A toy maker with its own moulding shop and assembly lines wants a battery-driven humanoid toy robot, with a shield and a dart blaster for its fists, for children from three years. Several shops will sell it under their own names, so the colours of its trim must change without new tooling.

The robot walks forward on hard indoor floors. In a second mode it also turns its upper body right round as it walks, and then faces ahead again. It makes sounds at the press of keys, repeats what the child says and lights its eyes. The child poses the arms, which must stay where they are put. Children will hold a leg or the body while it runs, and pull it about by the limbs; neither may damage it. The cells must be out of reach without a tool, and the fastener must stay with its cover.

| Target | Value |
|---|---|
| Yearly volume | 100,000 |
| Height | 290 mm |
| Width, arms in any position, no accessories | 240 mm at most |
| Mass with cells | 700 g at most |
| Supply | 4.5 V, household cells |
| Walking time on one set | 2 h at least |
| Walking speed | 25 mm/s at least |
| Full turn of the upper body | 5 s at most |
| Accessory held in each fist | 20 g |
| Sideways pull at a foot or fist | 40 N |
| Standing, arms down | on a slope of 8 degrees |
| Safety | EN 71-1; rigid dart 0.08 J at most |
| Cost ex works, packed | 9 euros at most |

# The design

## What the child does to it

Three load cases set the sizes, at a working mass of 620 g (6.1 N):

- **Walking.** If one locked tyre carried the whole weight at a friction of 0.8, it would push with 4.9 N.
- **Wrenching.** 40 N sideways at the sole, 131.5 mm below the hip, bends the hip with 5.3 N m.
- **Posing.** A 43 g arm with a 20 g accessory, held level, asks about 45 N mm of the shoulder.

## One motor for legs and waist

| Choice | Option | Result |
|---|---|---|
| Gait | Lift each foot | The weight must move at least 10 mm sideways, over the other sole, at every step, which takes a further mechanism. Loses |
| | Shuffle on one-way rollers | Both feet stay down. Chosen |
| Drives | Two motors | A second 17 g motor, gear train and bridge, against the cost aim. Loses |
| | One motor, waist engaged by reversing | One extra clutch shaft, a fixed gear and a swinging idler. Chosen |
| Motor's place | Pelvis | Its leads would wind up at a waist that turns without end. Loses |
| | Chest | A shaft crosses the waist, but no wire. Chosen |
| Cells | Three AAA | About 0.8 Ah / 0.45 A = 1.8 h. Loses |
| | Three AA | About 1.8 Ah / 0.45 A = 4 h. Chosen |

A size 130 motor stands in the chest. The reduction to the crank is 32/8 × 30/10 × 30/10 × 25/10 = 90. The last pair is a pinion on the waist's axis and a crown gear on the crankshaft. In reverse, friction swings an idler through 36 degrees into mesh, and a second shaft walks its pinion round a fixed 40-tooth gear, at 432 to 1.

## A stroke that keeps the sole level

Eccentrics of 2 mm throw work in levers 10 mm above the hips, so each leg swings asin(2/10) = 11.5 degrees either way. The two stand half a turn apart. A rear link, 39 mm between pivots like the thigh, makes a parallelogram that keeps the sole level. The thigh's slot stops on the link's pin at 12.5 degrees, so beyond play and a little give the crank pin need not stop the leg.

The stroke is 2 × 39 × sin 11.5° = 15.6 mm. A 15-tooth ratchet on the 16 mm front roller can waste 50.3/15 = 3.4 mm of it. Two pushes a turn at 72 rpm give 2 × 12.2 × 1.2 = 29 mm/s at worst on 4.5 V.

The heel ends 17 mm behind the rear roller's contact and 1.2 mm above the floor. It touches after about 4 degrees of tipping and moves the tipping edge back.

## Torque at each axis

| Axis | Needs | Has |
|---|---|---|
| Crank | with its pin lowest, 8 mm above the hip: 4.9 N × 39 × 2/8 mm = 48 N mm | 50 rated; clutch slips at 58 to 70 |
| Waist | 40 to leave its notch, 6 of friction | clutch slips at 92 to 112 N mm |
| Shoulder | 45 N mm | about 120: two leaves × 12 N × 0.5 (slope and friction) × 10 mm |

The crank's 48 N mm asks about 0.8 mN m of the motor, with a third lost in the gears. I expect about 1 mN m from it at 6,450 rpm; it runs free at 12,500 × 4.5/6 = 9,400 rpm. Part-used cells give about 3.6 V, so 12,500 × 3.6/6 − 2,950 = 4,550 rpm at the same torque.

Sprung toothed clutches on both outputs slip at an estimated 23 to 28 N mm, so a held leg or body does not stall the motor. In reverse the main shaft's clutch drives both legs and waist, with at least 48/2.5 + 46/12 = 23 N mm at the worst moment, and may slip; it needs a stiffer spring.

A sprung ball in a notch keeps the body facing forward. A home switch at the same angle tells the voice chip when to stop turning.

## Hips that survive a wrench

A solid acetal stub, 9.6 mm across where it enters the thigh, would see 5,260/86 = 61 MPa, with yield near 65. So a 5 mm steel bar runs through both stubs. Carrying everything alone, it sees 5,260/12.3 = 430 MPa, or about 460 with the pull at the toe; drawn C45 of this size yields at 565.

## Pieces and how they are made

At 100,000 a year, moulds pay for nearly everything. Shells split on flat seams and leave the mould without slides. Walls are mostly 1.6 mm, with 2 in the thighs and 2.4 in the boots, and about 1 degree of draft. Trim is separate pieces, so a new colour means new pellets and no painting.

| Pieces | Material | Process |
|---|---|---|
| Shells, trim, keys, gearbox, dart | ABS | injection moulding |
| Visor, eye lens | PC | injection moulding |
| Gears, clutches, hip case, levers, links, rollers, ratchets, pawls, shoulder leaves | acetal | injection moulding |
| Tyres | TPE | injection moulding |
| Key mat | silicone | compression moulding over conductive pills |
| Battery contacts | DC01, nickel plated | stamping |
| Shafts, wheel axles, link and idler pins | C10C | heading from wire |
| Crankshaft; hip axle | S235 hexagon; C45 round | cut bar |
| Springs | spring steel | coiling |
| Boards | FR4 | etched and assembled |

The loose gears, of module 0.5, run on 2 mm steel pins and shafts. The shafts turn in greased holes of the gearbox and hip case, so the drive needs no bought bearings.

## Fists, shield and dart

The fist's tapered socket grips a round peg, which a hand can turn or pull out. The dart's spring, about 0.7 N/mm, relaxes from 9.4 to 2.5 mm of compression: ½ × 0.7 × (9.4² − 2.5²) = 29 mJ.

## Wires, assembly and service

Motor, speaker, microphone, switches, cells, tapping screws, first and second gear pins, waist ball, conductive key pills and the door's retaining washer are bought. One main board sits behind the keys. Leads from cells, drive, nape and eyes end in plugs of 2, 4, 5 and 3 pins, so they cannot be swapped with each other. The microphone's plug also has 2 pins; it goes in first, while the chest is on the bench, and fills its socket. Loose turns let the other leads be plugged in while the shells lie open. The limbs have no wires.

Shafts and hip case are built on the bench, then laid in the open gearbox. Pelvis, legs, waist band, back, arms, chest and head follow. Head, torso, pelvis and arms are screwed from behind, the boots from their inner sides. A tabbed and latched door covers the cells; its single screw is held captive by a nylon washer.

## Check against the brief

- **Volume:** met; every process suits 100,000 a year.
- **Colours:** met for moulded trim.
- **Height:** met, 290 mm over the crown stripe.
- **Width:** met, about 214 mm over the forearms; the arms turn about a sideways axis, so it never grows.
- **Mass:** to be tested; I estimate 620 g.
- **Supply:** met, 4.5 V.
- **Walking time:** to be tested; about 4 h.
- **Speed:** to be tested; 29 mm/s at worst without slip at 4.5 V, but 29 × 4,550/6,450 = 20 at 3.6 V. To keep 25 there it needs a faster motor.
- **Full turn:** to be tested; about 4 s at 4.5 V, but 432 × 60/4,550 = 5.7 s at 3.6 V, which the faster motor must also mend. Whether it stops in its notch, facing ahead, is to be tested.
- **Accessories:** to be tested; the shoulder has over twice the torque it needs when new, and the test must include creep of its leaves.
- **40 N pull:** to be tested. The hip bar holds; the shells and screws of legs and arms are unproven.
- **Held leg or body:** to be tested. Near the ends of its stroke the crank has much more leverage than at the middle, so the clutch protects the leg less there; the load on crank pin and lever must be worked out before release.
- **Slope:** missed when it faces downhill, where its free rollers let it run off; against tipping to be tested, I estimate 10 degrees. Before release the two rear rollers need a friction brake that holds more than 6.9 N × sin 8° = 0.96 N between them, for the 700 g allowed, measured at the tyres, and speed and walking time must be tested with it. The model doesn't have this brake yet; its rear rollers still turn freely.
- **Cells out of reach:** met, by the captive screw.
- **Safety:** dart met by calculation, 0.03 J; the rest of EN 71-1 to be tested.
- **Sounds, speech and eyes:** to be tested.
- **Cost:** not costed. One motor, moulded bearings and unpainted trim serve it; 58 screws work against it. Pieces, assembly and packing must be priced against the 9 euros.

One trade-off and one open point remain. Only the front roller of each foot grips, so deep carpet may stop it. The crown gear's teeth are 1.1 mm wide and carry 28/2.5 = 11 N when the clutch slips, and more with the stiffer spring, so the root stress of both gears' teeth must be worked out, and their life needs a test.

design.py (build123d, millimetres) builds the pieces and their assembly, and ends with product, the parts list, where each made piece names the folder of its shop programs. Its other words: bodies: what moves as one, the first standing still; joins: how the copies of a body hold; joints: a tree, each at 0 in the pose drawn; holds_by: the pair that keeps a setting, or hand, or load; stops: copies that meet at the end of a range; loops: pins that close a linkage; couples: gears, screws, belts and cables; followers: pushed along until they touch; rolls: how it runs on the floor; springs: their two ends; cables: drawn only; order: each copy with the way it comes from, and how far; show: about six seconds of the product at work; comes_out: pulls right out; along: threaded on before the wire is fixed; bends: pressed aside as the other moves; yearly: how many are made in a year; spec: the ratings, loads, sizes and flows of such a product; turn: leaves its place by turning; aside: pushed off its place meanwhile; drives: what moves each axis; tools: tool points with their payload. Part 1 of 4:

FILE: design.py
"""Walking toy robot, 290 mm, with shield and blaster.

One motor in the chest shuffles the legs; run backward, it also turns the upper body.
Every half shell is built lying on its seam (z = 0) and leaves its mould along +z.
"""

import math
from bisect import bisect
from functools import cache
from itertools import accumulate

from build123d import *


def flipped(points):
    return [(-p[0], *p[1:]) for p in points]


def both(points):
    """Places on one side and their mirror images."""
    return [*points, *flipped(p for p in points if p[0])]


def box(x0, x1, y0, y1):
    return [(x0, y0), (x1, y0), (x1, y1), (x0, y1)]


# Mouldings and their screws
WALL = 1.6
DRAFT = 1.0
PIN_DRAFT, SEAT_DRAFT = 0.7, 0.6  # ribs and cored holes; the hip axle's bore
SHUT_DRAFT = 3.2  # edges of windows, where the mould's halves shut on each other
GAP = 0.15  # between shells that hold each other
RELIEF = 0.7  # raised panels
GROOVE_W, GROOVE_DEPTH = 0.9, 0.4  # panel lines
REACH = 60  # cutters and bosses run this far, past every shell
SCREW_D, SCREW_L = 2.6, 8
PILOT_D, CLEAR_D = 2.05, 2.8
BOSS_D, WELL_D, WELL_BOSS_D = 5.2, 5.5, 8.0
SPIGOT_H = 1.0  # each boss enters the well opposite and sets the halves to each other
SEAT = 2.5  # screw heads bear this far from the seam
FRONT, REAR = 0, 1
OUTER, INNER = 0, 1

# Head: (x, height) as seen from the front
HEAD_Y, HEAD_Z, HEAD_R = -2.5, 253.5, 34
HEAD_FLOOR = 225.6
FACE_Z, FACE_R, FACE_LIFT = 251, 34.5, 0.8
FACE = [(0, 272, 90), (23, 269, 9), (28.5, 243, 25), (25, 233.5, 8), (16, 229.8, 2), (14.5, 220, 0)]
VISOR = [(0, 269.2, 90), (21.5, 266, 7), (24.7, 243, 30), (23.3, 236.2, 9), (0, 231.8, 50)]
CRESTS = ([(11.5, 271), (15, 292)], [(11.5, 278.5), (15, 292)])  # the raised border of the stripe, front and rear
VENTS = [(17.5, 274), (17.5, 277), (17.5, 280)]
STRIPE_W, STRIPE_RISE, STRIPE_TAPER = 19.8, 2.5, 4.3  # it is widest on the seam, and narrows toward brow and back
STRIPE_ENDS = (272.5, 283)  # heights at which it ends, front and rear
STRIPE_RIBS = (274.5, 276.7, 278.9)
EAR_D, EAR_TILT, EAR_SEAT = 30, 9, 27.4
EAR_KEY, EAR_FLAT = 2, 15.7  # width of the head's keys; a flat on the flange clears the gate's vestige
EAR = [(0, 16.4), (1.1, 16.4), (1.1, 15), (4.9, 14.8), (5.7, 12.4), (7.1, 12), (7.9, 9.6), (9.1, 9.2), (12.3, 0)]  # (out, radius)
EAR_DIMPLES, EAR_SLOTS, EAR_SLOT_R, EAR_SLOT_ARC = 8, 4, 13.6, 44
HEAD_SCREWS = both([(15.8, 279), (19.6, 230.4)])
GRILLE_Z, GRILLE_HOLE, GRILLE_RINGS = 258, 1.7, (5.2, 10.4)
NAPE, NAPE_DEPTH = box(-13, 13, 227.5, 239.8), 17
NAPE_FRAME = [(14.3, 228.5), (15.5, 242)]
SWITCH_Z, KNOB_D = 233.6, 9
SWITCH_PITCH, SWITCH_TRAVEL, SWITCH_LEVEL, LEVER = 15, 3, 12, 3  # slide switch SS-12F15
SPEAKER_D, SPEAKER_H, SPEAKER_LEVEL, CLAMP_PITCH = 28, 5, 25, 38
EYE_X, EYE_Z, EYE_R, EYE_W = 12.3, 247.5, 8, 2.8
MASK_TABS, MASK_LEVEL = [(14, 272.8, 265.7), (11.4, 230.1, 235.8)], 14  # x, the screw's height and the tab's root: the mask backs the visor
MASK_SCREWS = both([tab[:2] for tab in MASK_TABS])
LENS_SCREWS, LENS_LEVEL = [(0, 241), (0, 260)], 21
EYE_BOARD, EYE_BOARD_LEVEL = (36, 27, 1.2), 18
NECK_KEY = (9, 7)  # half width and depth of the spigot that holds the head

# Torso. Rows: x, lowest and highest point, depth of chest and back, fullness left
TORSO = [(0, 160.5, 222.5, 36.3, 33), (14, 161, 222.5, 35.4, 32.9), (24, 162, 222.4, 33, 32.5), (31, 164.5, 222.2, 30, 31), (38, 170, 221.8, 25.5, 27, 0.8), (43, 178, 220.5, 20.5, 21.5, 0.5), (46.5, 187, 219, 16, 16, 0.15), (48, 191, 218.8, 14, 14, 0)]
TORSO_FULL = ((3.1, 2.3), (4.4, 10))
STERNUM = [(157.8, -6, 6, 25), (159.2, -10.3, 10.3, 26.6), (163.5, -16, 16, 29.2), (169, -21, 21, 32), (175, -25, 25, 33.3), (182, -23, 23, 33)]  # rows by height
RIB_ARCH, RIB_ARCH_LEVEL = [(5, 150), (5, 166.3), (16, 167.4), (26, 168.4, 1.5), (32, 162), (32, 150)], 6  # the chest's lower edge rises on both sides of the sternum
PECTORAL = [(7.5, 205.5), (10, 209), (43, 216), (43.5, 197), (38.5, 182), (29, 171.5), (15, 167.5), (8.5, 170)]
KEY_FIELD = [(14, 191.5), (38.5, 206), (41, 202.5), (37.5, 189.5), (20.5, 174.5), (14.5, 175.5)]
COLLAR = [(0, 213.5, 30), (24, 216.5, 2), (27, 226, 0)]
CHEST_STUD = (37, 201)
CHEST_LINE = [(7.2, 209), (10.8, 204.5), (9.2, 198)]  # it closes the channel of the two large keys
KEYS = {"large": (11, [(0, 192.5), (0, 177.7)]), "middle": (9, both([(21.3, 186.8)])), "small": (7, both([(31.5, 194)]))}
KEY_TOPS = {"large": (37.4, 0), "middle": (35.2, 15), "small": (31.2, 27)}  # depth of the top, and its slope
PILL_GAP, KEY_TRAVEL = 0.6, 0.9  # a key closes its contact, and goes on to its stop
PILL_D, PILL_T = 3, 0.5  # a pill of conductive rubber in each dome of the mat
KEY_LEG_D, KEY_LEGS = 1.6, [(0, 5.6), (0, -5.6)]  # the legs keep a key from turning, and stop on the board
NECK_R, NECK_DEPTH, NECK_GAP = 17, 15.5, 0.6
SADDLE, SADDLE_SLOPE = [(20, 221.2), (24, 224), (24, 240)], (6, DRAFT)  # the hollow that the neck stands in, and how it falls to the front and the back
MIC_Z, MIC_D, MIC_H, MIC_LEVEL = 222.2, 6, 2.7, 9
TORSO_SCREWS = both([(33.8, 215.4, 5), (35.5, 181, 11)])
SHOULDER_X, SHOULDER_Z = 48, 205
STUB_R, STAR_R, STAR_DEPTH, STAR_TEETH = 6.5, 10.4, 0.5, 18
STAR_X = (38.2, 42.2)
STUB_RIBS, STUB_RIB_END = (-5.3, 0, 5.3), 54  # they carry the stub on into the shoulder
DETENT, DETENT_DROP = (24, 4, 1.5), 3  # length, width, thickness; its middle lies so far under the shoulder
DETENT_PRELOAD = 0.28
BOARD_LEVEL, BOARD_T, MAT_T, DOME_H = 18, 1.2, 1.0, 3.1
BOARD = [(17, 170.5), (27, 180), (30, 186.3), (36.5, 186.8), (36.5, 201), (20, 209)]
BOARD_SCREWS = both([(15, 204), (12.5, 175.5)])
# Battery bay, as seen from behind: three cells to IEC R6 (AA, 14.5 x 50.5 at most)
CELL_D, CELL_PITCH, BAY_Z, BAY_HALF, BAY_FLOOR = 14.5, 14.7, 195, 27.8, 15
DOOR = box(-29.2, 29.2, 171.3, 218.7)
DOOR_PANEL = [(-8, 212.5), (23, 212.5), (26.5, 197), (23, 180.5), (-8, 180.5), (-13.5, 197)]
DOOR_RIBS = (185, 190.7, 196.4, 202.1, 207.8)
DOOR_SCREW, DOOR_SEAT = (-32.6, 191), 27
DOOR_SCREW_L, WASHER_FLOOR = 10, DOOR_SEAT - 4.2  # the retaining washer rises in its pocket as the screw is undone
DOOR_TABS = (191, 202)
LATCH_Z = (203.5, 210.5)
THUMB_RECESS = box(-43, -37, *LATCH_Z)
LATCH = [(-28.6, 31), (-30.8, 31, 1.5), (-31, 19.7, 1), (-33.4, 19.7, 1), (-33.8, 29.8), (-35.2, 29.8), (-35.2, 25.4), (-36.4, 25.4), (-35, 22.5), (-34.5, 18.5, 2), (-29.8, 18.5, 2), (-29.6, 29.7, 0.4), (-28.6, 30)]
CONTACT_T, CONTACT_W, CONTACT_H = 0.4, 11, 10.5
DIMPLE_D, DIMPLE_H = 1.8, 0.7  # it meets a cell's pip, or centres a spring
TAG_L, TAG_BEND = 5.5, 2.05  # the tag goes through the bay's floor, and is bent over under it
CONTACT_SPRING = (0.4, 4.4, 3.8, 7.3)  # wire, outside, fitted and free length
# Waist band and pelvis. Rows: height, from and to across, depth in front and behind
WAIST_Z = 154
BAND = [(154.45, -26.8, 26.8, 22.3, 24), (160, -29, 29, 23.3, 24.8), (170.7, -33.5, 33.5, 25.4, 26)]
BAND_FULL, BAND_HOLE = (2.7, 3.2), 8.7
BAND_PEGS, BAND_PEG_D = both([(28.7, 166.3)]), 2
PELVIS = [(119, -22, 22, 5, 13), (121.5, -25, 25, 9.5, 19), (126, -28, 28, 15.8, 25), (135, -30, 30, 21.2, 28.7), (145, -31.3, 31.3, 23.3, 30), (156, -31.3, 31.3, 23.8, 29.5)]
PELVIS_FULL = (2.7, 3.4)
PELVIS_EDGE = [(9.5, 120), (12, 121.3), (21.8, 122, 0.8), (21.8, 148, 0.8), (40, 148), (40, 160)]  # as seen from the front: the flanks are cut back for the thighs
BRIM = [(114, -53, 53, 42, 61), (WAIST_Z, -27.4, 27.4, 22.7, 25)]  # the cone that bevels its top
KEEL = [(116, 4), (116, 9.5), (125.3, 20.7), (158, 27), (158, 4)]  # (height, depth) of the faceted plate in front
KEEL_CORNER, KEEL_TAPER, KEEL_BEVEL = (15.7, 147.5, 25), 27, 55
# (height, depth) of the notches behind the thighs, for the hip levers and link pins
HIP_NOTCHES = ([(124.5, -1), (138.5, -1), (135.5, 10.6), (127.5, 10.6)], [(122.9, -1), (138.5, -1), (135.5, 10.6), (131, 17.9), (125.6, 17.9), (123.7, 15.7)])
PELVIS_SCREWS = both([(17, 149.6), (0, 124.6)])
PELVIS_RIB_X, PELVIS_PAD_W, PELVIS_PAD_Z = 8, 2, (151.95, 151.9)  # ribs hold the hip case, and pads under the top, front and rear, stand on it
BADGE = [(0, 126.5, 2), (8.3, 132, 3), (12.8, 146.8, 2)]
BADGE_PEGS = both([(5.5, 140)])
PEG_D, PEG_PRESS, PRESS, GLUE = 3, 0.09, 0.06, 0.1  # interference of plastic pegs and of hexagons; play of what is cemented
BALL_D, BALL_X, BALL_DROP, BALL_GUIDE_R = 4, 21, 0.6, 3.4  # a sprung ball drops into a notch of the pelvis when the body faces forward
BALL_Z = WAIST_Z + BALL_D / 2 - BALL_DROP
BALL_SPRING = (0.35, 3.8, 7.8, 10.8)  # wire, outside, fitted and free length: the notch holds about 40 N mm
HOME_Y, HOME_Z, HOME_TIP = 14.4, 157.3, 152.5  # at the same place the home switch's plunger drops into a slot
HOME_BODY, HOME_SCREW, HOME_EAR, HOME_PIN_D, HOME_GUIDE, HOME_TRAVEL = (8, 3.6, 9.5), (7, HOME_Z + 7), 1, 2.4, 5, 2
RAMP = 35  # flanks of notch and slot

# Left arm as it hangs: (x, height) as seen from the front. Profiles: (along the axis, radius)
ARM_RAISE = 60
PAULDRON, PAULDRON_R = (68, 212), 19.8
SHOULDER_NECK = [(SHOULDER_X + 0.4, 13.8), (58, 14.6), (68, 14)]
SHOULDER_EDGE = [(58, 191), (69, 200), (80, 206.5), (95, 212)]  # the lower edge, which the upper arm leaves
SHOULDER_PLATE = [(52, 196), (52, 213), (60, 216.5), (73, 218), (78, 213), (77.5, 206.5), (60, 194)]
SHOULDER_DOTS, SHOULDER_SLOTS = [(58.5, 208.5), (55.3, 204), (61.3, 203.2)], ([(65, 206.8), (73.5, 211)], [(61.5, 208.5), (67.5, 212.5)])
SHOULDER_SCREW = (67.5, 212.5)
UPPER_ARM_AT, UPPER_ARM_ANGLE = (69.3, 205), -65
UPPER_ARM = [(-13.5, 5), (-9.5, 12.5, 6), (2, 14.6, 9), (9, 12, 5), (20, 14, 25), (33, 11.3, 20), (50, 8.5)]
UPPER_ARM_SCREW = (75.5, 188)
FOREARM = [(120, 76, 99.3, 13), (131, 72.8, 103, 15.8), (142, 69, 105, 18), (152, 67.8, 105.2, 18.8), (163, 69.5, 103.3, 18), (175, 72, 98.8, 16.3), (187, 74.5, 97.3, 14.5)]  # rows by height
FOREARM_FULL = 2.6
SLEEVE = [(60, 133), (72, 133.5), (79, 136), (87.5, 135), (92.5, 132), (99, 126), (115, 126), (115, 177), (92.5, 185), (87, 182.5), (75, 169), (70, 163.5), (60, 156)]
# A plate overlaps the sleeve and ends in the pointed cuff; a sunk wedge parts it in two
ARMOUR = [(60, 142), (77, 141.7), (88.5, 140), (92.8, 137), (94.3, 128), (96.5, 122), (115, 120), (115, 175), (98, 175), (76, 165), (75.5, 161.5), (69, 154), (60, 153.5)]
ARMOUR_RISE, WEDGE_DEPTH = 1.8, 1.2
WEDGE = [(115, 156.3), (86.5, 160.3), (84.8, 159), (84.8, 150.5), (88, 147.5), (115, 155)]
DIAL_BOSS, DIAL_RISE = [(82, 159), (82.5, 149), (80.5, 146.5), (71, 148), (71, 152.5), (78.5, 160)], 3.2
FOREARM_RIVETS, FOREARM_DIAL = [(98.5, 165.5), (100.5, 144.5)], (77.3, 152.3)
FOREARM_SCREWS = [(87.3, 165.3), (85, 140.5)]
FIST = [(77, 147.5), (105, 147.5), (105, 107), (78.5, 103.3), (72.2, 106.5), (69, 113.5), (69.6, 121.5), (76, 126.5)]
FIST_BACK = [(102, 62, 95.3, 12), (112, 62, 97.2, 12.9), (123, 62, 98.6, 13), (134, 64, 97, 12.5), (150, 68, 92.6, 11)]  # rows by height: the back of the hand is round
FIST_DEPTH, FIST_CHAMFER, FIST_FULL = 13, 3.5, (8, 2.7)
FINGERS, FINGER_W = [(60, 100), (89, 100), (89, 112), (72, 118), (60, 118)], 6
KNUCKLES = [[(81, 114), (78.6, 103)], [(83.5, 114), (94.5, 104)], [(79, 115.5), (67.5, 112.5)]]  # creases between the joints of the fingers
THUMB_AT, THUMB_ANGLE = (84.3, 130.6), 205
THUMB = [(0, -1.8, 1.8, 13.4), (1.2, -3.7, 3.7, 15.2), (4, -5, 5, 16.5), (11, -5, 5, 16.3), (17, -4.4, 4.4, 14.8), (20, -3.2, 3.2, 12.8), (21.3, -1.7, 1.7, 10.5)]  # rows along it
THUMB_ROOT = [(71, 118), (83, 118), (83, 131), (71, 125)]  # its hollow opens into the fist here
SOCKET_AT, SOCKET, SOCKET_L, SOCKET_RIB = (81.4, 117), 7.9, 9.8, 1.8
SOCKET_TAPER = 1.5  # a peg goes in until it is tight: 2 mm more or less takes up the moulds' scatter
FIST_SCREW = (90.3, 122.5)

# Legs: (y, height) as seen from the side. Rows: height, front, back, width outward and inward from the seam
THIGH_X, BOOT_X = 34, 36.5  # the seams
THIGH_WALL, BOOT_WALL = 2, 2.4
HIP_Z, KNEE_Z = 131.5, 92.5
LINK_Y, LINK_DROP, LINK_T, LINK_PIN = 14, 4, 3, 4  # the rear link's pivots lie so far behind and below hip and knee
LINK_EYE_R, LINK_GUIDES = 3.7, (8.9, 18.4)  # two ribs in the thigh keep the upper eye ahead of its pin while the leg is pushed on
HIP_STOP = 12.5  # the thigh's slot ends on the link's pin, one degree past the crank's stroke
THIGH = [(101, -16.3, 20, 17.8, 11.4), (111, -15.3, 22.5, 18.5, 11.7), (121, -14, 24.5, 19, 11.7), (128, -13.3, 24.3, 18.8, 11.7), (134, -12, 23, 15.8, 11.7), (139, -8.5, 20.5, 11.3, 11.5), (142.7, -3.5, 16, 6.5, 10), (144.6, 1.5, 10.5, 3, 6)]
THIGH_FULL = (2.7, 10)
THIGH_HEM = [(-20, 117.5), (-8.5, 103), (0.5, 108, 14), (10, 102), (30, 104.5)]  # the lower edge, arched in front and over the knee boss
THIGH_SCOOP, THIGH_SCOOP_R = (114.5, 14.4), 24  # height and width of the hollow flank, which leaves a sharp shoulder
THIGH_VENTS = (111, 115.5, 120)
THIGH_SCREW = (-1, 116)
TONGUE_R, TONGUE_W = 8.3, 8.4
HIP_STUB_D, HIP_TIP_D, HIP_SEAT = 9.2, 4.6, 5.5
HIP_WELL, HIP_WELL_D = (0, HIP_Z + 1.2), 9.6
HIP_AXLE_D, HIP_AXLE_L, HIP_AXLE_SEAT = 5, 62, 5  # a steel bar runs through both stubs
SOLE_Z, HEEL_Y, SOLE_SLOPE = 1.2, 30, 1.6  # the heel catches the toy as it tips back, and the sole rises ahead of it
SOLE = [(0, -67, 37.3, 34, 26.6), (6, -67, 38.5, 35, 27.4), (14.5, -65.3, 36.7, 33.7, 26.6), (23.5, -61.7, 33.3, 31.5, 24.9), (36, -56, 30, 30, 23.8)]
SOLE_FULL = (2.5, 2.7)
TOE_BEVEL = [(0, -56.3, 52, 32.5, 25.2), (40, -87.5, 52, 55, 46.5)]  # it undercuts the toe, and meets the flank in a crease
FOOT_TOP = [(-67.5, 24.5), (-50.5, 17.8), (-31.5, 20.5), (-16.5, 32.5), (-6, 33), (8, 22), (45, 22)]  # the rim round the toe cap, and the heel's shoulder
CALF = [(14, -24, 31, 26.5, 22.5), (25, -26.5, 32, 28, 24), (34, -29, 32.5, 29, 24.7), (43, -30.3, 34.5, 29, 25), (51, -30, 35, 28.5, 25), (58, -27.5, 32.5, 27.3, 24.4), (66, -20.5, 26.5, 25, 23), (73, -12, 17, 20, 19)]
SHIN = [(50, -24, 10, 14, 14), (57, -27.6, 18, 19.5, 19), (66, -27.2, 23.5, 22.5, 21.8), (76, -26.3, 26, 23.6, 22.8), (90, -24.8, 27.5, 21.5, 20.8), (104, -23, 27, 18.8, 18.3)]
CALF_FULL, SHIN_FULL = (2.5, 2.25), (2.9, 2.25)
BOOT_TOP = [(-22.5, 120), (-21, 103), (-11, 97.6), (8, 96.6), (11, 92.2), (40, 90)]
KNEE_PAD = [(69, -29.8, -6, 20), (79, -30.4, -6, 20), (93, -29.3, -6, 20), (110, -26.3, -6, 20)]
PAD_EDGE = [(0, 72.3, 14), (11.5, 76, 10), (15, 88, 30), (16.6, 105, 0), (0, 107.8, 0)]  # as seen from the front
PAD_BEVEL = [(-31.5, -4.6), (-23.5, 0), (-4, 0.3)]  # along y: how far its rim lies outside that edge
FLARE = [(38.3, -18, 25, 38), (45, -18.5, 25.5, 38.7), (55, -16.5, 23.5, 36.3), (64, -13, 19.5, 31.5), (72, -8, 14, 21)]
KNEE_BOSS_R, KNEE_BOSS_W = 12, (22.3, 24)
KNEE_DISH, ANKLE_DISH, DISH_SLOPE = (14.5, (19, 19.5)), (16.8, (29.8, 23)), 25  # radius and floors of the hollows that the bosses stand in
ANKLE, ANKLE_R, ANKLE_W, DISC_D = (3, 27), 15.5, (35.3, 28.3), 17
DISC_GAP = 0.5  # the peg centres the disc, and the gap round it clears its gate
SHIN_SLOT, SHIN_DOTS, FLARE_SLOT = [(-24.3, 55), (-21.5, 43)], [(23.5, 59), (-15.5, 60)], [(4, 47), (4, 58)]
SHIN_STRIP, SHIN_STRIP_W = box(-40, -15, 56, 84), 10.5  # raised down the front, under the knee pad
SHIN_PLATE, SHIN_PLATE_W = box(12, 40, 66, 96), (6, 17)  # raised on the back; it widens upward
TOE_BASE, TOE_X = 16.5, 2.9  # the cap's foot, and its middle outward of the seam
TOE = [(-60.4, -3.5, 3.5, 5.8), (-59, -9, 9, 7.4), (-56.2, -14.7, 14.7, 10), (-50.5, -20.5, 20.5, 15), (-40, -24.8, 24.8, 21.5), (-30, -26, 26, 26), (-14, -26.3, 26.3, 28)]  # rows by y
TOE_FULL = 2.9
TOE_SLOT, TOE_SIDE_SLOT = [(0, -52.5), (0, -36.5)], [(22.4, -48.5), (25.1, -32)]  # as seen from above
TOE_SIDE_LEDGE = [(-48, 3.8, 1.5), (-32.5, 10.8, 1.5), (-32.5, 30), (-48, 30)]  # the lower edge of the side slots, as seen from the side
TOE_RIBS = (-40.4, -24)  # the cap stands on these
HEEL_BAND = box(20.5, 45, 23.5, 31)
BOOT_SCREWS = [(-57.3, 12), (31.5, 11), (0, KNEE_Z)]
AXLES, WHEEL_X = (-45.8, 20), 3  # one roller under the toe and one under the heel; their middle lies so far outward of the seam
WHEEL_R, WHEEL_W, AXLE_D, AXLE_L, AXLE_X = 8, 7, 2, 22, 1.5
RATCHET_R, RATCHET_TEETH, RATCHET_W, RATCHET_X = 5.2, 15, 3, -2.5
PAWL_AT = (AXLES[0] + 10.5, 13)
PAWL_PIN, PAWL_TAIL, PAWL_LIFT = 2.6, (5, 0.8), 12  # lifted so far, the pawl's tail meets a rib
TYRE_ROOM = 1.5  # before and behind each tyre

# Shield, seen on its face about the fist's socket
SHIELD = [(0, -58, 9), (21.5, -34.5, 1), (21.8, -31.5, 0), (26.3, -17, 30), (27.6, -5, 0), (31.3, 3, 2), (30, 26, 30), (19.3, 43.7, 1), (18, 41.3, 0), (7, 50, 0), (5.5, 53.3, 2)]
SHIELD_FACE = [(0, -48, 1), (15.6, -28, 30), (22, -12.5, 1), (27, -5.8, 0), (40, 0, 0), (40, 48, 0), (18.9, 41.8, 0), (19.3, 17.3, 0), (15.2, 21, 0), (13, 33.6, 0), (0, 42.3, 0)]
SHIELD_CREST = [(0, -20, 1), (11.5, -3, 3), (11, 28, 3), (0, 38.5, 1)]
SHIELD_CHEVRON = [(18.5, -2), (0, -27), (-18.5, -2)]
SHIELD_LINE = [(2, -9), (7.6, -0.5), (7.6, 27), (2, 33.5)]
SHIELD_NOSE = [(0, 39.5, 1), (5, 47, 1), (4.6, 52.8, 1)]
SHIELD_STUDS = both([(10, -26)])
SHIELD_BOW, SHIELD_KEEL, SHIELD_RIM = 210, 8, 4.5  # radius along it, slope across it, depth of its rim
SHIELD_REACH, SHIELD_RISE = 107.2, 5.5  # from the shoulder to its crown; above the arm
GRIP_W, PEG_DEPTH, GRIP_SOCKET = 8, 11, 10
SHIELD_SPINE, SHIELD_BRACE = (-36, 44, 4.8), 13  # ribs on its back: from, to and depth of the one that lands on the knuckles; half length of the other
# Blaster: along it from the grip, and up from its axis
BLASTER_AXIS, BLASTER_YAW = 26, 25  # ahead of the arm; turned inward in the fist
BLASTER_BODY = [(-9, -8.3), (-9, 8.3), (-5, 12), (33, 12), (33, 7.5), (25.5, 0), (33, -7.5), (30, -12), (3, -12)]  # its front is notched
BLASTER_W, BLASTER_SECTION = 9.4, ((10.8, 4.2), 4.6)  # half width; half height and half width of its top and bottom, half height of its flank
BLASTER_JAW = [(26, -10.2), (39, -9.9), (39, -6), (26, -6)]
BLASTER_RAIL = [(2, 8), (3.7, 14), (35.3, 14), (38, 11.5), (38, 8)]
BARREL = [(-20.5, 6), (-19.5, 7.2), (-16.3, 7.2), (-15.8, 6.7), (26, 6.7), (26.5, 8), (46.5, 8), (46.8, 8.7), (53, 8.7), (54, 7.3), (55.8, 7.3), (56.3, 6.5), (68.8, 6.3), (69.3, 5.2), (71.6, 5)]
BARREL_SIGHT, BARREL_FLUTES = [(38.6, 6), (38.6, 11), (48.5, 11), (52, 6)], (48, 52)
BARREL_SLOT, BARREL_RIBS = [(57.5, 0), (64, 0)], (28, 48, 65)
BARREL_RINGS, SIGHT_NOTCHES = (29.5, 32.3), (41.5, 45.6)
LAMP_AT, LAMP, LAMP_FOOT = (14, 0), (12.6, 7), 6.8
LAMP_PAD, LAMP_RISE = (17, 10), 1.4
BARREL_SCREW, BLASTER_SCREWS, BLASTER_SEAT, BLASTER_BOSS_D = (-12.5, 0), [(32.5, 11), (22.8, -9.7)], 1.2, 6.6
# The launcher, loaded: a spring behind a plunger pushes the dart, and the trigger's frame stands in the dart's groove
TRIGGER_TAB, TRIGGER_W, TRIGGER_SLOT = [(1, 7.9), (2.8, 18.5), (8.6, 18.5), (10, 11), (10, 7.9)], 3.2, (-1, 10.2)
TRIGGER_X, TRIGGER_T, TRIGGER_R, TRIGGER_EYE, TRIGGER_TRAVEL = 8.5, 3, 3.7, (0.9, 1.7), 1.2  # the eye is a slot between these two heights
TRIGGER_SPRING = (0.25, 2.8, 4.6, 7)  # wire, outside, fitted and free length
DART_R, DART_GROOVE_R, DART_TAIL = 2.2, 1.5, -1.4
DART_HEAD = [(72.3, 3.4, 0.6), (76.5, 4.6, 12), (83.5, 4.6, 5), (87.3, 1.6, 2)]
DART_CORE = (74.3, 84, 1.5)  # from, to and width of the slot that cores the bulb from below
DART_SPRING = (0.55, 7.4, 5.6, 15)  # wire, outside, fitted and free length: it gives the dart 0.03 J
PLUNGER, PLUNGER_FLOOR, PLUNGER_STOP = (10.2, 5.6), 1.2, 5.5  # across and long; the rib that ends its stroke

# Drive. Gears of module 0.5 on upright axes that all lie in the torso's seam, but for the swinging idler's
MODULE, SHIFT, BACKLASH, PRESSURE = 0.5, 0.3, 0.12, 20
MOTOR_TEETH, FIRST_TEETH, PINION_TEETH, WHEEL_TEETH, CROWN_TEETH, WAIST_TEETH, IDLER_TEETH = 8, 32, 10, 30, 25, 40, 12
CROWN_R = 7.3  # the crown gear's rim clears the hip axle
STAGE = MODULE * (PINION_TEETH + WHEEL_TEETH) / 2
SECOND_X, FIRST_X, MOTOR_X, PLANET_X = STAGE, 2 * STAGE, STAGE, -MODULE * (PINION_TEETH + WAIST_TEETH) / 2
SHAFT_D, RUNNING_D, GRIP_D = 2, 2.12, 1.95  # pins and shafts; bores that run on them; bores that grip them
FACE_W = 2
GEAR_GATE, IDLER_GATE, GATE_SINK = ((4.5, 0), 2.2), ((1.78, 0), 0.95), 0.6  # place and width of the dimples that keep a gate off a running face
SECOND_Z, SECOND_L, FIRST_Z, FIRST_L = 175.6, 5.7, 180.7, 7.5  # top faces, and lengths down to the pinions' ends
MOTOR_Z, MOTOR_D, MOTOR_FLATS, MOTOR_L, MOTOR_SHAFT_L, MOTOR_TABS = 187.8, 20.1, 15.1, 25, 9, 13.2  # size 130
CLUTCH_R, CLUTCH_TEETH, CLUTCH_H, CLUTCH_PINION_L, CLUTCH_DISC = 4.4, 12, 0.6, 3.6, 1.2
CLUTCH_SPRING = (0.4, 3, 6.3, 10)  # wire, outside, fitted and free length: the shaft guides it, and a clutch slips at 23 to 28 N mm
COLLAR_D, COLLAR_L = 4.2, 2.2  # the spring bears on this, so that its thrust stays in the shaft
FLANGE_D, FLANGE_H, SHAFT_END_D = 3, 0.6, 1.5  # a clutch's pinion is pressed home on its shaft's flange, and its collar on the step to the thin end
MAIN_Z, PLANET_Z = 163.8, 157.75  # where the two flanges stand
MAIN_SHAFT, PLANET_SHAFT = (147.3, 36), (156.2, 21)  # foot and length
IDLER_R, IDLER_ANGLES, IDLER_TAIL = 5.65, (89, 125), 6.5  # parked, and in mesh
IDLER_ARM_T, IDLER_L, IDLER_CUP, IDLER_HEAD = 1.9, 3.3, 1.4, (3.4, 0.5)
IDLER_SPRING = (0.2, 2.8, 1.6, 3.8)  # wire, outside, fitted and free length: it brakes the idler with 0.4 N mm
WAIST_GEAR_Z, WAIST_GEAR_T, JOURNAL_R, JOURNAL_COLLAR, JOURNAL_HEX, JOURNAL_STEM = 159.2, 2.5, 6, 8, 7, 4
THRUST_Z, THRUST_H, THRUST_PLAY = 154.7, 2.7, 0.2  # the gearbox's collar stands on the journal's flat shoulder, under its lip
GEARBOX_DEPTH, GEARBOX_FLOOR, GEARBOX_R = 12.6, 156.1, 1.5 * WALL
GEARBOX = [(-18, GEARBOX_FLOOR), (13, GEARBOX_FLOOR), (13, 163.5), (24, 168.5), (30.5, 176), (30.5, 183), (22.5, 187), (-4, 187), (-4, 181.7), (-22.6, 178.5), (-22.6, 162), (-18, 159.5)]
GEARBOX_SCREWS, GEARBOX_LUGS = [(-14, 183.7), (15.4, 161), (-6.5, 209)], [(-6.5, 195), (26.3, 196)]
CRANK_Z, THROW, CRANK_PIN, CRANK_HEX, CRANK_L, CRANK_JOURNAL = 141.5, 2, 3.4, 3, 28, 6
HIP_CASE_Y, HIP_CASE_Z = (-14.3, 18.5), (123.7, 151.9)
HIP_CASE = [(-11, HIP_CASE_Z[0]), (HIP_CASE_Y[0], 127), (HIP_CASE_Y[0], HIP_CASE_Z[1]), (8, HIP_CASE_Z[1]), (HIP_CASE_Y[1], 141), (HIP_CASE_Y[1], HIP_CASE_Z[0])]
HIP_CASE_W, HIP_CASE_SCREWS = 9.5, [(13.2, 138.5), (-10.4, 133.6), (-10.4, 147.9)]
LEVER_X, LEVER_T, LEVER_PEG, LEVER_PEG_D = 16.4, 2.6, 8.2, 2.8
LINK_PIN_X, LINK_PIN_L, LINK_PIN_POINT, LINK_BOSS_X = 6, 33, 1, 21.7
LINK_PIN_TAIL, LINK_PIN_SEAT = 3.6, 3  # the pin is pressed into two short seats, at its thinner tail and at the mouth of its boss

# Sockets on the main board, as seen from the front, and their pins. The leads that cross between shells have plugs of four different sizes
SOCKETS = {"power": (-29.5, 195, 2), "eyes": (-9.5, 194.8, 3), "drive": (29.5, 195, 4), "nape": (-5, 201, 5), "microphone": (-19.8, 196, 2)}
EYE_PADS = both([(1.8, 252)])

ADD, CUT, KEEP = Mode.ADD, Mode.SUBTRACT, Mode.INTERSECT
ON = (Align.CENTER, Align.CENTER, Align.MIN)
UNDER = (Align.CENTER, Align.CENTER, Align.MAX)


# ---------------------------------------------------------------- shapes that many pieces share


def tan(degrees):
    return math.tan(math.radians(degrees))


def polar(r, degrees, about=(0, 0)):
    return about[0] + r * math.cos(math.radians(degrees)), about[1] + r * math.sin(math.radians(degrees))


def whole(half):
    """A symmetric outline from its right half."""
    return [*half, *flipped(p for p in reversed(half) if p[0])]


def smoothed(rows, count=400):
    """Many rows on curves that pass through the given ones and never overshoot them."""
    steps = [math.hypot(b[0] - a[0], max(abs(b[1] - a[1]), abs(b[2] - a[2]))) for a, b in zip(rows, rows[1:])]
    rates = [[(v - u) / h for u, v in zip(a, b)] for a, b, h in zip(rows, rows[1:], steps)]
    slopes = [rates[0], *([2 * p * q / (p + q) if p * q > 0 else 0 for p, q in zip(a, b)] for a, b in zip(rates, rates[1:])), rates[-1]]
    run, out = [0, *accumulate(steps)], []
    for i in range(count + 1):
        k = min(bisect(run, run[-1] * i / count), len(steps)) - 1
        h = steps[k]
        t = (run[-1] * i / count - run[k]) / h
        blend = ((1 + 2 * t) * (1 - t) ** 2, t * (1 - t) ** 2 * h, t * t * (3 - 2 * t), t * t * (t - 1) * h)
        out.append([sum(w * v for w, v in zip(blend, column)) for column in zip(rows[k], slopes[k], rows[k + 1], slopes[k + 1])])
    return out


def arch(low, high, height, fullness, lean):
    """Poles of a convex arch from low to high. Fullness, for each flank: 2 an ellipse, 6 nearly square."""
    poles = []
    for t in (0, 1 / 3, *range(1, 12), 12 - 1 / 3, 12):
        c, s, n = -math.cos(math.pi * t / 12), abs(math.sin(math.pi * t / 12)), fullness[t > 6]
        r = (abs(c) ** n + s**n) ** (-1 / n)
        poles.append((math.copysign(1, c) if min(t, 12 - t) < 1 else r * c, r * s if 0 < t < 12 else 0))
    crown, half = (poles[6][1] + 4 * poles[7][1] + poles[8][1]) / 6, (high - low) / 2
    return [(low + half + u * (half - min(lean * height, 0.4 * half) * v), height * v / crown) for u, v in poles]


def sculpt(rows, side, fullness, inset=0.0, along="y", open_ends=(False, False), sections=14):
    """Half of a flowing body, standing on z = 0. A row: place along it, from and to across it, the heights of its two halves and,
    where it rounds off, the share of its fullness that is left. With an inset: the room inside, which runs out through open ends."""
    fine = smoothed([(*row[:3], row[3 + side], row[5] if len(row) > 5 else 1) for row in rows])
    places = [row[0] for row in fine]
    first, last = (s + way * (-bool(inset) * (inset > 0) if is_open else inset) for s, way, is_open in zip((places[0], places[-1]), (1, -1), open_ends))

    def row_at(s):
        k = min(max(bisect(places, s), 1), len(fine) - 1)
        t = min(max((s - places[k - 1]) / (places[k] - places[k - 1]), 0), 1)
        return [a + t * (b - a) for a, b in zip(fine[k - 1], fine[k])]

    curves = []
    for k in range(sections):
        share = (fine[round(k * (len(fine) - 1) / (sections - 1))][0] - places[0]) / (places[-1] - places[0])
        s = first + share * (last - first)
        rolled = [(row_at(s + inset * math.sin(a / 20)), inset * math.cos(a / 20)) for a in range(-31, 32)]
        low, high, height = (way * (min if inset > 0 else max)(way * row[i] - d for row, d in rolled) for i, way in ((1, -1), (2, 1), (3, 1)))
        steep = min(max(abs(a - b) for a, b in zip(row_at(s - 1)[1:3], row_at(s + 1)[1:3])) / 2, 3)
        full = [2 + (n - 2) * row_at(s)[4] for n in fullness]
        poles = [(u, s + (1 - 2 * share) * tan(DRAFT) * z, z) for u, z in arch(low, high, height, full, tan(1.3 * DRAFT) * (1 + steep))]
        curves.append(Edge.make_bspline([p if along == "y" else (p[1], p[0], p[2]) for p in poles], [0] * 3 + [*range(13)] + [12] * 3, 3))
    skin = Shell.make_loft([Wire([curve]) for curve in curves]).face()
    rims = [e for e in skin.edges() if (e @ 0.5).Z < 0.01]
    ends = [(e, Edge.make_line(e @ 0, e @ 1)) for e in skin.edges() if e not in rims]
    return Solid(Shell([skin, Face(Wire([*rims, *(line for _, line in ends)])), *(Face(Wire(end)) for end in ends)])).fix()


def outline(points, r=0.0, grow=0.0, z=0.0):
    """A polygon with round corners, grown all round. A point may give its own radius as a third number."""
    if sum(a[0] * b[1] - a[1] * b[0] for a, b in zip(points, [*points[1:], points[0]])) < 0:
        points = points[::-1]
    spots, count = [Vector(*p[:2], z) for p in points], len(points)
    ways = [spots[(k + 1) % count] - spots[k] for k in range(count)]
    turns = [math.atan2(ways[k - 1].cross(ways[k]).Z, ways[k - 1].dot(ways[k])) for k in range(count)]
    radii = [p[2] if len(p) > 2 else r for p in points]
    legs = [radius * abs(math.tan(turn / 2)) for radius, turn in zip(radii, turns)]
    fits = [min(0.9 * ways[k].length / (legs[k] + legs[(k + 1) % count] + 1e-9), 1) for k in range(count)]
    corners = []
    for k, turn in enumerate(turns):
        a, b = ways[k - 1].normalized(), ways[k].normalized()
        out = (a + b).normalized().cross(Vector(0, 0, 1))
        at = spots[k] + out * (grow / math.cos(turn / 2))
        radius = max(radii[k] * min(fits[k - 1], fits[k]) + math.copysign(1, turn) * grow, 0.2) if radii[k] else 0
        leg = radius * abs(math.tan(turn / 2))
        corners.append((at - a * leg, at - out * math.copysign(radius / math.cos(turn / 2) - radius, turn), at + b * leg))
    edges = []
    for (start, middle, end), following in zip(corners, [*corners[1:], corners[0]]):
        if (start - end).length > 1e-6:
            edges.append(Edge.make_three_point_arc(start, middle, end))
        edges.append(Edge.make_line(end, following[0]))
    return Wire(edges)


def prism(points, z0=0.0, z1=REACH, r=0.0, grow=0.0, draft=DRAFT):
    """The outline, at its size on z0, drawn up or down to z1; it narrows by the draft on the way."""
    if not draft:
        return Solid.extrude(Face(outline(points, r, grow, z0)), (0, 0, z1 - z0))
    return Solid.make_loft([outline(points, r, grow, z0), outline(points, r, grow - abs(z1 - z0) * tan(draft), z1)], ruled=True)


def strip(points, width):
    """The outline of a line of that width through the points."""
    ways = [(Vector(b) - Vector(a)).normalized() for a, b in zip(points, points[1:])]
    sides = [(a + b).cross(Vector(0, 0, 1)) * (width / 2 / (1 + a.dot(b))) for a, b in zip([ways[0], *ways], [*ways, ways[-1]])]
    return [tuple(Vector(p) + s * way)[:2] for way in (1, -1) for p, s in [*zip(points, sides)][::way]]


def post(at, d, z0=0.0, z1=REACH, draft=-DRAFT):
    """A round post or hole, d across on z0; it narrows by the draft on the way to z1."""
    base = Plane((*at[:2], z0), x_dir=(0.8, 0.6, 0), z_dir=(0, 0, math.copysign(1, z1 - z0)))
    if not draft:
        return Solid.make_cylinder(d / 2, abs(z1 - z0), base)
    return Solid.make_cone(d / 2, d / 2 - abs(z1 - z0) * tan(draft), abs(z1 - z0), base)


def spun(profile, at, angle, grow=0.0, arc=180):
    """Half a body of revolution on z = 0. The profile, (along, radius), lies on the line through at with that angle to x. Its ends are shallow cones, for draft."""
    under = -1 - abs(grow)
    start, end = ((p[0] + way * (p[1] - under) * tan(4 * DRAFT), under, 0) for p, way in ((profile[0], -1), (profile[-1], 1)))
    face = Face(outline([start, *profile, end], 0, grow)).split(Plane.XZ, Keep.BOTTOM)
    return Pos(*at) * Rot(0, 0, angle) * Solid.revolve(face, arc, Axis.X)


def screw_slot(at, length, angle, z0, z1):
    """The slot of a mock screw head."""
    return prism(strip([polar(way * length / 2, angle, at) for way in (-1, 1)], GROOVE_W), z0, z1, draft=0)


def ball(at, r, lift=0.0):
    """What a ball has above z = 0."""
    return (Pos(*at, lift) * Rot(90, 0, 0) * Rot(0, 0, -90) * Solid.make_sphere(r)).split(Plane.XY)


def within(shapes, body):
    """What the shapes have inside the body."""
    return Compound([solid for shape in shapes for solid in Compound(shape.intersect(body)).solids()])


def beyond(shapes, body):
    """What the shapes have outside the body."""
    return Compound([solid for shape in shapes for solid in (Part() + shape - body).solids()])


def bosses(places, z=0.0):
    """Screw bosses from the level z up to the shell, cored all the way."""
    return [post(at, BOSS_D, z) - post(at, PILOT_D, z, REACH, PIN_DRAFT) for at in places]


def meeting(at):
    """How far past the seam a well reaches, where the boss opposite would be too long."""
    return at[2] if len(at) > 2 else 0


def fastening(side, places):
    """What a half shell gets at its screws: (posts in its room, what stands past its seam, holes). Side 0 has the bosses, side 1 the wells for the heads."""
    if side == 0:
        posts = [boss for at in places for boss in bosses([at], meeting(at) - SPIGOT_H)]
        return posts, [post(at, BOSS_D, 0, -SPIGOT_H, 0) - post(at, PILOT_D, 0, -SPIGOT_H, 0) for at in places if not meeting(at)], []
    holes = [Pos(0, 0, -meeting(at)) * (post(at, WELL_D, SEAT) + post(at, CLEAR_D, 0, SEAT, 0) + post(at, BOSS_D + 2 * GAP, 0, SPIGOT_H, 0)) for at in places]
    return [post(at, WELL_BOSS_D, -meeting(at)) for at in places], [post(at, WELL_BOSS_D, -meeting(at), 0) for at in places if meeting(at)], holes


def screwed(skin, room, side, places, holes=()):
    """A half shell from its skin and its room, with its screw bosses or wells."""
    posts, beyond_seam, wells = fastening(side, places)
    with BuildPart() as hollow:
        add(room)
        add(posts, mode=CUT)
    with BuildPart() as half:
        add(skin)
        add(hollow.part, mode=CUT)
        if beyond_seam:
            add(beyond_seam)
        if wells or holes:
            add([*wells, *holes], mode=CUT)
    return half.part


def rib(x0, x1, y0, y1, z=0.0):
    """A rib from the level z up to the shell."""
    return prism(box(x0, x1, y0, y1), z, 40, draft=-PIN_DRAFT)


def mirrored(piece):
    with BuildPart() as other:
        add(piece)
        mirror(about=Plane.YZ, mode=Mode.REPLACE)
    return other.part


# ---------------------------------------------------------------- head


def skull(inset=0.0):
    return ball((0, HEAD_Z), HEAD_R - inset)


def face_ball(inset=0.0):
    return ball((0, FACE_Z), FACE_R - inset, FACE_LIFT)


def head_floor(inset=0.0):
    """All that lies above the head's flat underside."""
    return prism(box(-REACH, REACH, HEAD_FLOOR + inset, HEAD_Z + REACH), -1)


def head_skin(side, inset=0.0):
    with BuildPart() as skin:
        add(skull(inset))
        if side == FRONT:
            add(within([prism(whole(FACE), grow=0.5 - inset)], face_ball(inset)))
        add(head_floor(inset), mode=KEEP)
    return skin.part


def ear_seats(grow=0.0):
    """The ears' holes, each with a groove for the flange and a key in it."""
    seat = [(EAR_SEAT - 4, 15), (EAR_SEAT - 0.2, 15.2), (EAR_SEAT - 0.05, 16.6), (EAR_SEAT + 1.15, 16.6), (EAR_SEAT + 1.3, 15.2), (EAR_SEAT + 9, 15.2)]
    key = prism(box(EAR_SEAT - 2, EAR_SEAT + 3, -EAR_KEY / 2, EAR_KEY / 2), 15.35 + grow, grow=-grow, draft=0)
    return [Pos(0, HEAD_Z) * Rot(0, 0, angle) * (spun(seat, (0, 0), 0, grow=grow) - key) for angle in (EAR_TILT, 180 - EAR_TILT)]


def stripe_window(side, grow=0.0):
    end = STRIPE_ENDS[side]
    rise = math.sqrt((HEAD_R + RELIEF) ** 2 - (end - HEAD_Z) ** 2) * tan(STRIPE_TAPER)
    return prism(box(-STRIPE_W / 2, STRIPE_W / 2, end - 0.65 - rise, HEAD_Z + REACH), 0, 40, grow=GAP + grow, draft=STRIPE_TAPER)


def neck_hole(side, grow=0.0):
    depth = NECK_KEY[1] + (HEAD_Y if side == FRONT else -HEAD_Y)
    return prism(box(-NECK_KEY[0], NECK_KEY[0], HEAD_FLOOR - 3, HEAD_FLOOR + WALL + 1.5), 0, depth + GAP + grow, grow=GAP + grow + depth * tan(SHUT_DRAFT) - 0.1, draft=SHUT_DRAFT)


def head_room(side):
    with BuildPart() as room:
        add(head_skin(side, WALL))
        add(prism(whole([(polar(EAR_SEAT - 1.3, EAR_TILT)[0] + dz * tan(EAR_TILT), HEAD_Z + polar(EAR_SEAT, EAR_TILT)[1] - dz) for dz in (40, -40)])), mode=KEEP)  # pads for the ears
        add(fastening(side, HEAD_SCREWS)[0], mode=CUT)
    return room.part

@cache
def make_head_front():
    with BuildPart() as room:
        add(head_room(FRONT))
        add(bosses(MASK_SCREWS, MASK_LEVEL + WALL), mode=CUT)
        add([rib(*sorted((0.8 * x, 1.52 * x)), HEAD_FLOOR, z, MASK_LEVEL + WALL) - post((x, z), BOSS_D - 1) for x, z in MASK_SCREWS[1::2]], mode=CUT)  # they tie the lower bosses to the floor
    with BuildPart() as head:
        add(head_skin(FRONT))
        add(within([prism(whole(CRESTS[FRONT]), -1, grow=0.5)], skull(-RELIEF)))
        add(beyond([prism(box(x - 2, x + 2, z - 0.8, z + 0.8), r=0.5, draft=0) for x, z in both(VENTS)], skull(GROOVE_DEPTH)), mode=CUT)
        add(room.part, mode=CUT)
        add(fastening(FRONT, HEAD_SCREWS)[1])
        add(prism(whole(VISOR), 17.5, grow=GAP, draft=0), mode=CUT)
        add([*ear_seats(), stripe_window(FRONT), neck_hole(FRONT)], mode=CUT)
    return head.part


def nape(grow=0.0):
    return prism(NAPE, NAPE_DEPTH - grow, r=1.5, grow=grow, draft=-DRAFT)


def well_mouths(grow=0.0):
    """The screw wells are opened outward, where their walls would end in a feather edge."""
    return [post((1.06 * x, HEAD_Z + 1.06 * (z - HEAD_Z)), 5 + grow, 4.5 - grow) for x, z in HEAD_SCREWS]


def switch_screws():
    return both([(SWITCH_PITCH / 2, SWITCH_Z)])


def clamp_screws():
    return both([(CLAMP_PITCH / 2, GRILLE_Z)])


@cache
def make_head_rear():
    with BuildPart() as room:
        add(head_room(REAR))
        add([nape(WALL), rib(-STRIPE_W / 2, STRIPE_W / 2, STRIPE_ENDS[REAR] - 2.8, STRIPE_ENDS[REAR] - 0.9, 11.5)], mode=CUT)  # a ledge under the stripe's end
        add([post(at, 4.4, SWITCH_LEVEL, NAPE_DEPTH) for at in switch_screws()], mode=CUT)
        add(bosses(clamp_screws(), SPEAKER_LEVEL - SPEAKER_H), mode=CUT)
        with BuildPart(mode=CUT):  # the speaker's seat
            add(post((0, GRILLE_Z), SPEAKER_D + 2.6, SPEAKER_LEVEL - 1.5))
            add(post((0, GRILLE_Z), SPEAKER_D + 0.3, SPEAKER_LEVEL - 1.5, SPEAKER_LEVEL, 0), mode=CUT)
            add(post((0, GRILLE_Z), SPEAKER_D - 2, SPEAKER_LEVEL, REACH, DRAFT), mode=CUT)
    with BuildPart() as head:
        add(head_skin(REAR))
        add(within([prism(whole(CRESTS[REAR]), -1, grow=0.5), prism(whole(NAPE_FRAME), 5, r=1, grow=0.4)], skull(-RELIEF)))
        add(room.part, mode=CUT)
        add([nape(), *fastening(REAR, HEAD_SCREWS)[2], *well_mouths()], mode=CUT)
        with BuildSketch(Plane.XY.offset(SPEAKER_LEVEL + 0.5)), Locations((0, GRILLE_Z)):
            Circle(GRILLE_HOLE / 2)
            for ring in GRILLE_RINGS:
                with PolarLocations(ring, 8):
                    Circle(GRILLE_HOLE / 2)
        extrude(amount=10, mode=CUT)
        with Locations((0, SWITCH_Z, NAPE_DEPTH)):
            Box(LEVER + SWITCH_TRAVEL + 0.8, LEVER + 0.6, 2 * WALL + 0.4, mode=CUT)  # for the switch's lever
        add([post(at, 1.7, SWITCH_LEVEL, NAPE_DEPTH + 1, PIN_DRAFT) for at in switch_screws()], mode=CUT)
        add([*ear_seats(), stripe_window(REAR), neck_hole(REAR)], mode=CUT)
    return head.part


def crown_ball(inset):
    """The head's ball as the stripe sees it: upright about the head's centre, y to the rear."""
    return Rot(0, 90, 0) * Rot(0, 0, 180) * Solid.make_sphere(HEAD_R - inset)


def stripe_plan(front=-40, rear=40):
    """The stripe as seen from above."""
    return whole([(STRIPE_W / 2 + 0.35 - abs(y) * tan(STRIPE_TAPER + PIN_DRAFT), y) for y in (front, 0, rear)])


def stripe_band(grow=0.0):
    """What lies between the stripe's flanks and above its two ends."""
    front, rear = (z - 0.6 - HEAD_Z for z in STRIPE_ENDS)
    return prism(stripe_plan(), front, grow=grow, draft=1.2 * DRAFT) - prism(box(-20, 20, 3, 2 * REACH), 0, rear, draft=0)


@cache
def make_crown_stripe():
    with BuildPart() as flanges:
        add(stripe_band(1.6))
        add(crown_ball(WALL + 0.1), mode=KEEP)
    with BuildPart() as stripe:
        add(stripe_band())
        add(crown_ball(-STRIPE_RISE), mode=KEEP)
        add(flanges.part)
        add(crown_ball(WALL + 1.3), mode=CUT)
        add(within([prism(stripe_plan(-29, 16.5), grow=-2)], crown_ball(-STRIPE_RISE + WALL)), mode=CUT)
        ribs = [polar(HEAD_R + STRIPE_RISE, 180 - math.degrees(math.asin((z - HEAD_Z) / (HEAD_R + STRIPE_RISE)))) for z in STRIPE_RIBS]
        with Locations(*[(0, y + 0.4, z - 0.2) for y, z in ribs]):
            Cylinder(0.7, 9, rotation=(0, 90, 0))
    return stripe.part


@cache
def make_ear():
    inside = [(out - WALL, r - 1.4) for out, r in (EAR[4], EAR[6], (11.3, 5.5))]
    with BuildPart() as ear:
        with BuildSketch(Plane.XZ):
            with BuildLine():
                Polyline((0, EAR[-1][0] - WALL), *[(r, out) for out, r in inside[::-1]], (EAR_D / 2 - 1.9, 3.4), (EAR_D / 2 - 1.7, 0), *[(r, out) for out, r in EAR[:-1]])
                TangentArc(EAR[-1][::-1], EAR[-2][::-1], tangent=(1, 0))
                Line((0, EAR[-1][0]), (0, EAR[-1][0] - WALL))
            make_face()
        revolve(axis=Axis.Z)
        with Locations((0, 0, EAR[-2][0] + 0.9)), PolarLocations(6.6, EAR_DIMPLES):
            Cylinder(1.1, 2, align=ON, mode=CUT)
        with BuildSketch(Plane.XY.offset(EAR[3][0] - 0.1)), PolarLocations(0, EAR_SLOTS):
            SlotArc(Edge.make_circle(EAR_SLOT_R, start_angle=-EAR_SLOT_ARC / 2, end_angle=EAR_SLOT_ARC / 2), 1.2)
        extrude(amount=2, dir=(0, 0, 1), mode=CUT)
        with PolarLocations(EAR_D / 2 + 1.15, 2, start_angle=90):  # notches for the head's keys
            Box(2, EAR_KEY + 2 * GAP, 3, mode=CUT)
        split(bisect_by=Plane.YZ.offset(EAR_FLAT), keep=Keep.BOTTOM)
    return ear.part


@cache
def make_visor():
    with BuildPart() as visor:
        add(within([prism(whole(VISOR), 12, draft=0.5)], face_ball(0.3)))
        add(within([prism(whole(VISOR), 12, grow=0.9, draft=0)], face_ball(WALL + 0.05)))  # flange
        add(face_ball(WALL + 1.15), mode=CUT)
    return visor.part


def eyes(grow=0.0):
    """Both smiling eyes: an arch over a short bar."""
    with BuildSketch() as sketch:
        with Locations(*both([(EYE_X, EYE_Z)])):
            Circle(EYE_R + grow)
            Circle(EYE_R - EYE_W - grow, mode=CUT)
        with Locations((0, EYE_Z - grow)):
            Rectangle(REACH, 2 * EYE_R, align=(Align.CENTER, Align.MAX), mode=CUT)
        with Locations(*both([(EYE_X, EYE_Z - 0.6)])):
            SlotOverall(7.6 + 2 * grow, 3 + 2 * grow)
    return sketch.sketch


def mask_tabs(grow=0.0):
    """Outlines of the four tabs, each narrowing from its root to a little past its screw."""
    tabs = []
    for x, z, root in both(MASK_TABS):
        way = math.copysign(1, z - root)
        tabs.append([(x + side * (half + grow), y) for side in (1, -1) for half, y in ((3.6, root - way * grow), (2.4, z + way * (2.5 + grow)))[::side]])
    return tabs


@cache
def make_eye_mask():
    front = WALL + 1.2
    with BuildPart() as room:
        add(face_ball(front + 1.3))
        add([*bosses(LENS_SCREWS, LENS_LEVEL + WALL), *(prism(leg, MASK_LEVEL + 0.5, 40, draft=-PIN_DRAFT) for leg in mask_tabs(0.05))], mode=CUT)
    with BuildPart() as mask:
        add(within([prism(whole(VISOR), MASK_LEVEL + 1.4, grow=0.75)], face_ball(front)))
        add(room.part, mode=CUT)
        add([prism(tab, MASK_LEVEL, MASK_LEVEL + WALL, 1, draft=0) for tab in mask_tabs()])
        add([post(at, CLEAR_D, draft=0) for at in MASK_SCREWS], mode=CUT)
        extrude(eyes(GAP), REACH, mode=CUT)
    return mask.part


@cache
def make_eye_lens():  # a plate with light guides that fill the mask's eyes
    with BuildPart() as lens:
        extrude(Pos(0, 0, LENS_LEVEL + WALL) * eyes(), 12, taper=PIN_DRAFT)
        add(face_ball(WALL + 1.3), mode=KEEP)
        add(prism(whole([(4, 237.5), (20.3, 245.5), (20.3, 251), (17, 256.5), (4, 263.5)]), LENS_LEVEL, LENS_LEVEL + WALL, 2, draft=0))
        add([post(at, BOSS_D, LENS_LEVEL, EYE_BOARD_LEVEL + EYE_BOARD[2], 0) for at in LENS_SCREWS])
        add([post(at, CLEAR_D, draft=0) for at in LENS_SCREWS], mode=CUT)
    return lens.part


@cache
def make_speaker_clamp():
    with BuildPart() as clamp:
        with BuildSketch():
            SlotCenterToCenter(CLAMP_PITCH, 7)
            with GridLocations(CLAMP_PITCH, 0, 2, 1):
                Circle(CLEAR_D / 2, mode=CUT)
        extrude(amount=WALL)
    return clamp.part


@cache
def make_switch_knob():
    with BuildPart() as knob:
        Cylinder(KNOB_D / 2, 4.3, align=ON)
        fillet(knob.edges().group_by(Axis.Z)[-1], 2.2)
        Box(LEVER - PEG_PRESS, LEVER - PEG_PRESS, 2.7, align=ON, mode=CUT)
    return knob.part


# ---------------------------------------------------------------- torso


@cache
def torso_body(side, inset=0.0):
    return sculpt(whole(TORSO)[len(TORSO):] + TORSO, side, TORSO_FULL[side], inset, "x", sections=21)


@cache
def band_body(side, inset=0.0):
    return sculpt(BAND, side, (BAND_FULL[side],) * 2, inset, open_ends=(False, True), sections=5)


def neck(inset=0.0):
    rows = [(212, -NECK_R - 0.5, NECK_R + 0.5, NECK_DEPTH + 0.3), (HEAD_FLOOR - NECK_GAP, -NECK_R, NECK_R, NECK_DEPTH)]
    return sculpt(rows, FRONT, (2.2, 2.2), inset, sections=2)


def neck_spigot(inset=0.0):
    """The hollow key that stands in the head, with a step under the head's floor and a flange above it."""
    (wide, deep), lip = NECK_KEY, HEAD_FLOOR + WALL + 0.5
    if inset:
        return [prism(box(-wide + inset, wide - inset, 218, lip + 4), 0, deep - inset)]
    step = prism(box(-wide - 1.5, wide + 1.5, 220, HEAD_FLOOR - GAP), 0, deep + 1.5)
    return [prism(box(-wide, wide, 220, lip + 1), 0, deep), step, prism(box(-wide - 2, wide + 2, lip, lip + 1.6), 0, deep + 1.5)]


def chest_hollows(side, grow=0.0):
    """The saddle round the neck and, in front, the arches over the waist band."""
    saddle = prism(whole(SADDLE), -1, 40, grow=grow - tan(SADDLE_SLOPE[side]), draft=-SADDLE_SLOPE[side])
    arches = [prism(points, RIB_ARCH_LEVEL - grow, 40, grow=grow, draft=-DRAFT) for points in (RIB_ARCH, flipped(RIB_ARCH))]
    return [saddle, *arches] if side == FRONT else [saddle]


@cache
def chest(side, inset=0.0):
    with BuildPart() as body:
        add(torso_body(side, inset))
        add(chest_hollows(side, inset), mode=CUT)
    return body.part


def torso_skin(side, inset=0.0):
    bodies = [chest(side, inset), neck(inset), *neck_spigot(inset)]
    return bodies + [sculpt(STERNUM, FRONT, (2.9, 2.9), inset, sections=9)] if side == FRONT else bodies


def shoulder_bores(grow=0.0):
    return [spun([(STAR_X[0], STUB_R + GAP + grow), (SHOULDER_X + 3, STUB_R + GAP + grow)], (0, SHOULDER_Z), angle) for angle in (0, 180)]


def detent_level():
    return STAR_R - STAR_DEPTH + 1


def shoulder_ribs():
    """In each half: the bulkheads that carry the stubs, and the notched seats of the detents, each pressed into its lower seat and free in the upper."""
    length, width, thick = DETENT
    middle, level = sum(STAR_X) / 2, detent_level()
    ribs = [rib(STAR_X[1] + 0.3, STAR_X[1] + 1.9, 188.5, 226)]
    for way in (-1, 1):
        end = SHOULDER_Z - DETENT_DROP + way * length / 2
        seat = rib(middle - width / 2 - 1.3, STAR_X[1] + 1, *sorted((end - way * 1.5, end + way * 1.2)), level - 2)
        half = (width - PEG_PRESS if way < 0 else width + GAP) / 2
        notch = box(middle - half, middle + half, *sorted((end - way * 3, end + way * 0.1)))
        ribs.append(seat - prism(notch, level - 1, level + thick, draft=0) - prism(notch, level - 1, level - 2.5, draft=-15))
    return ribs + [r.mirror(Plane.YZ) for r in ribs]


def key_places():
    return [(d, at) for d, places in KEYS.values() for at in places]


def mic_at():
    return 0, MIC_Z - 2.7
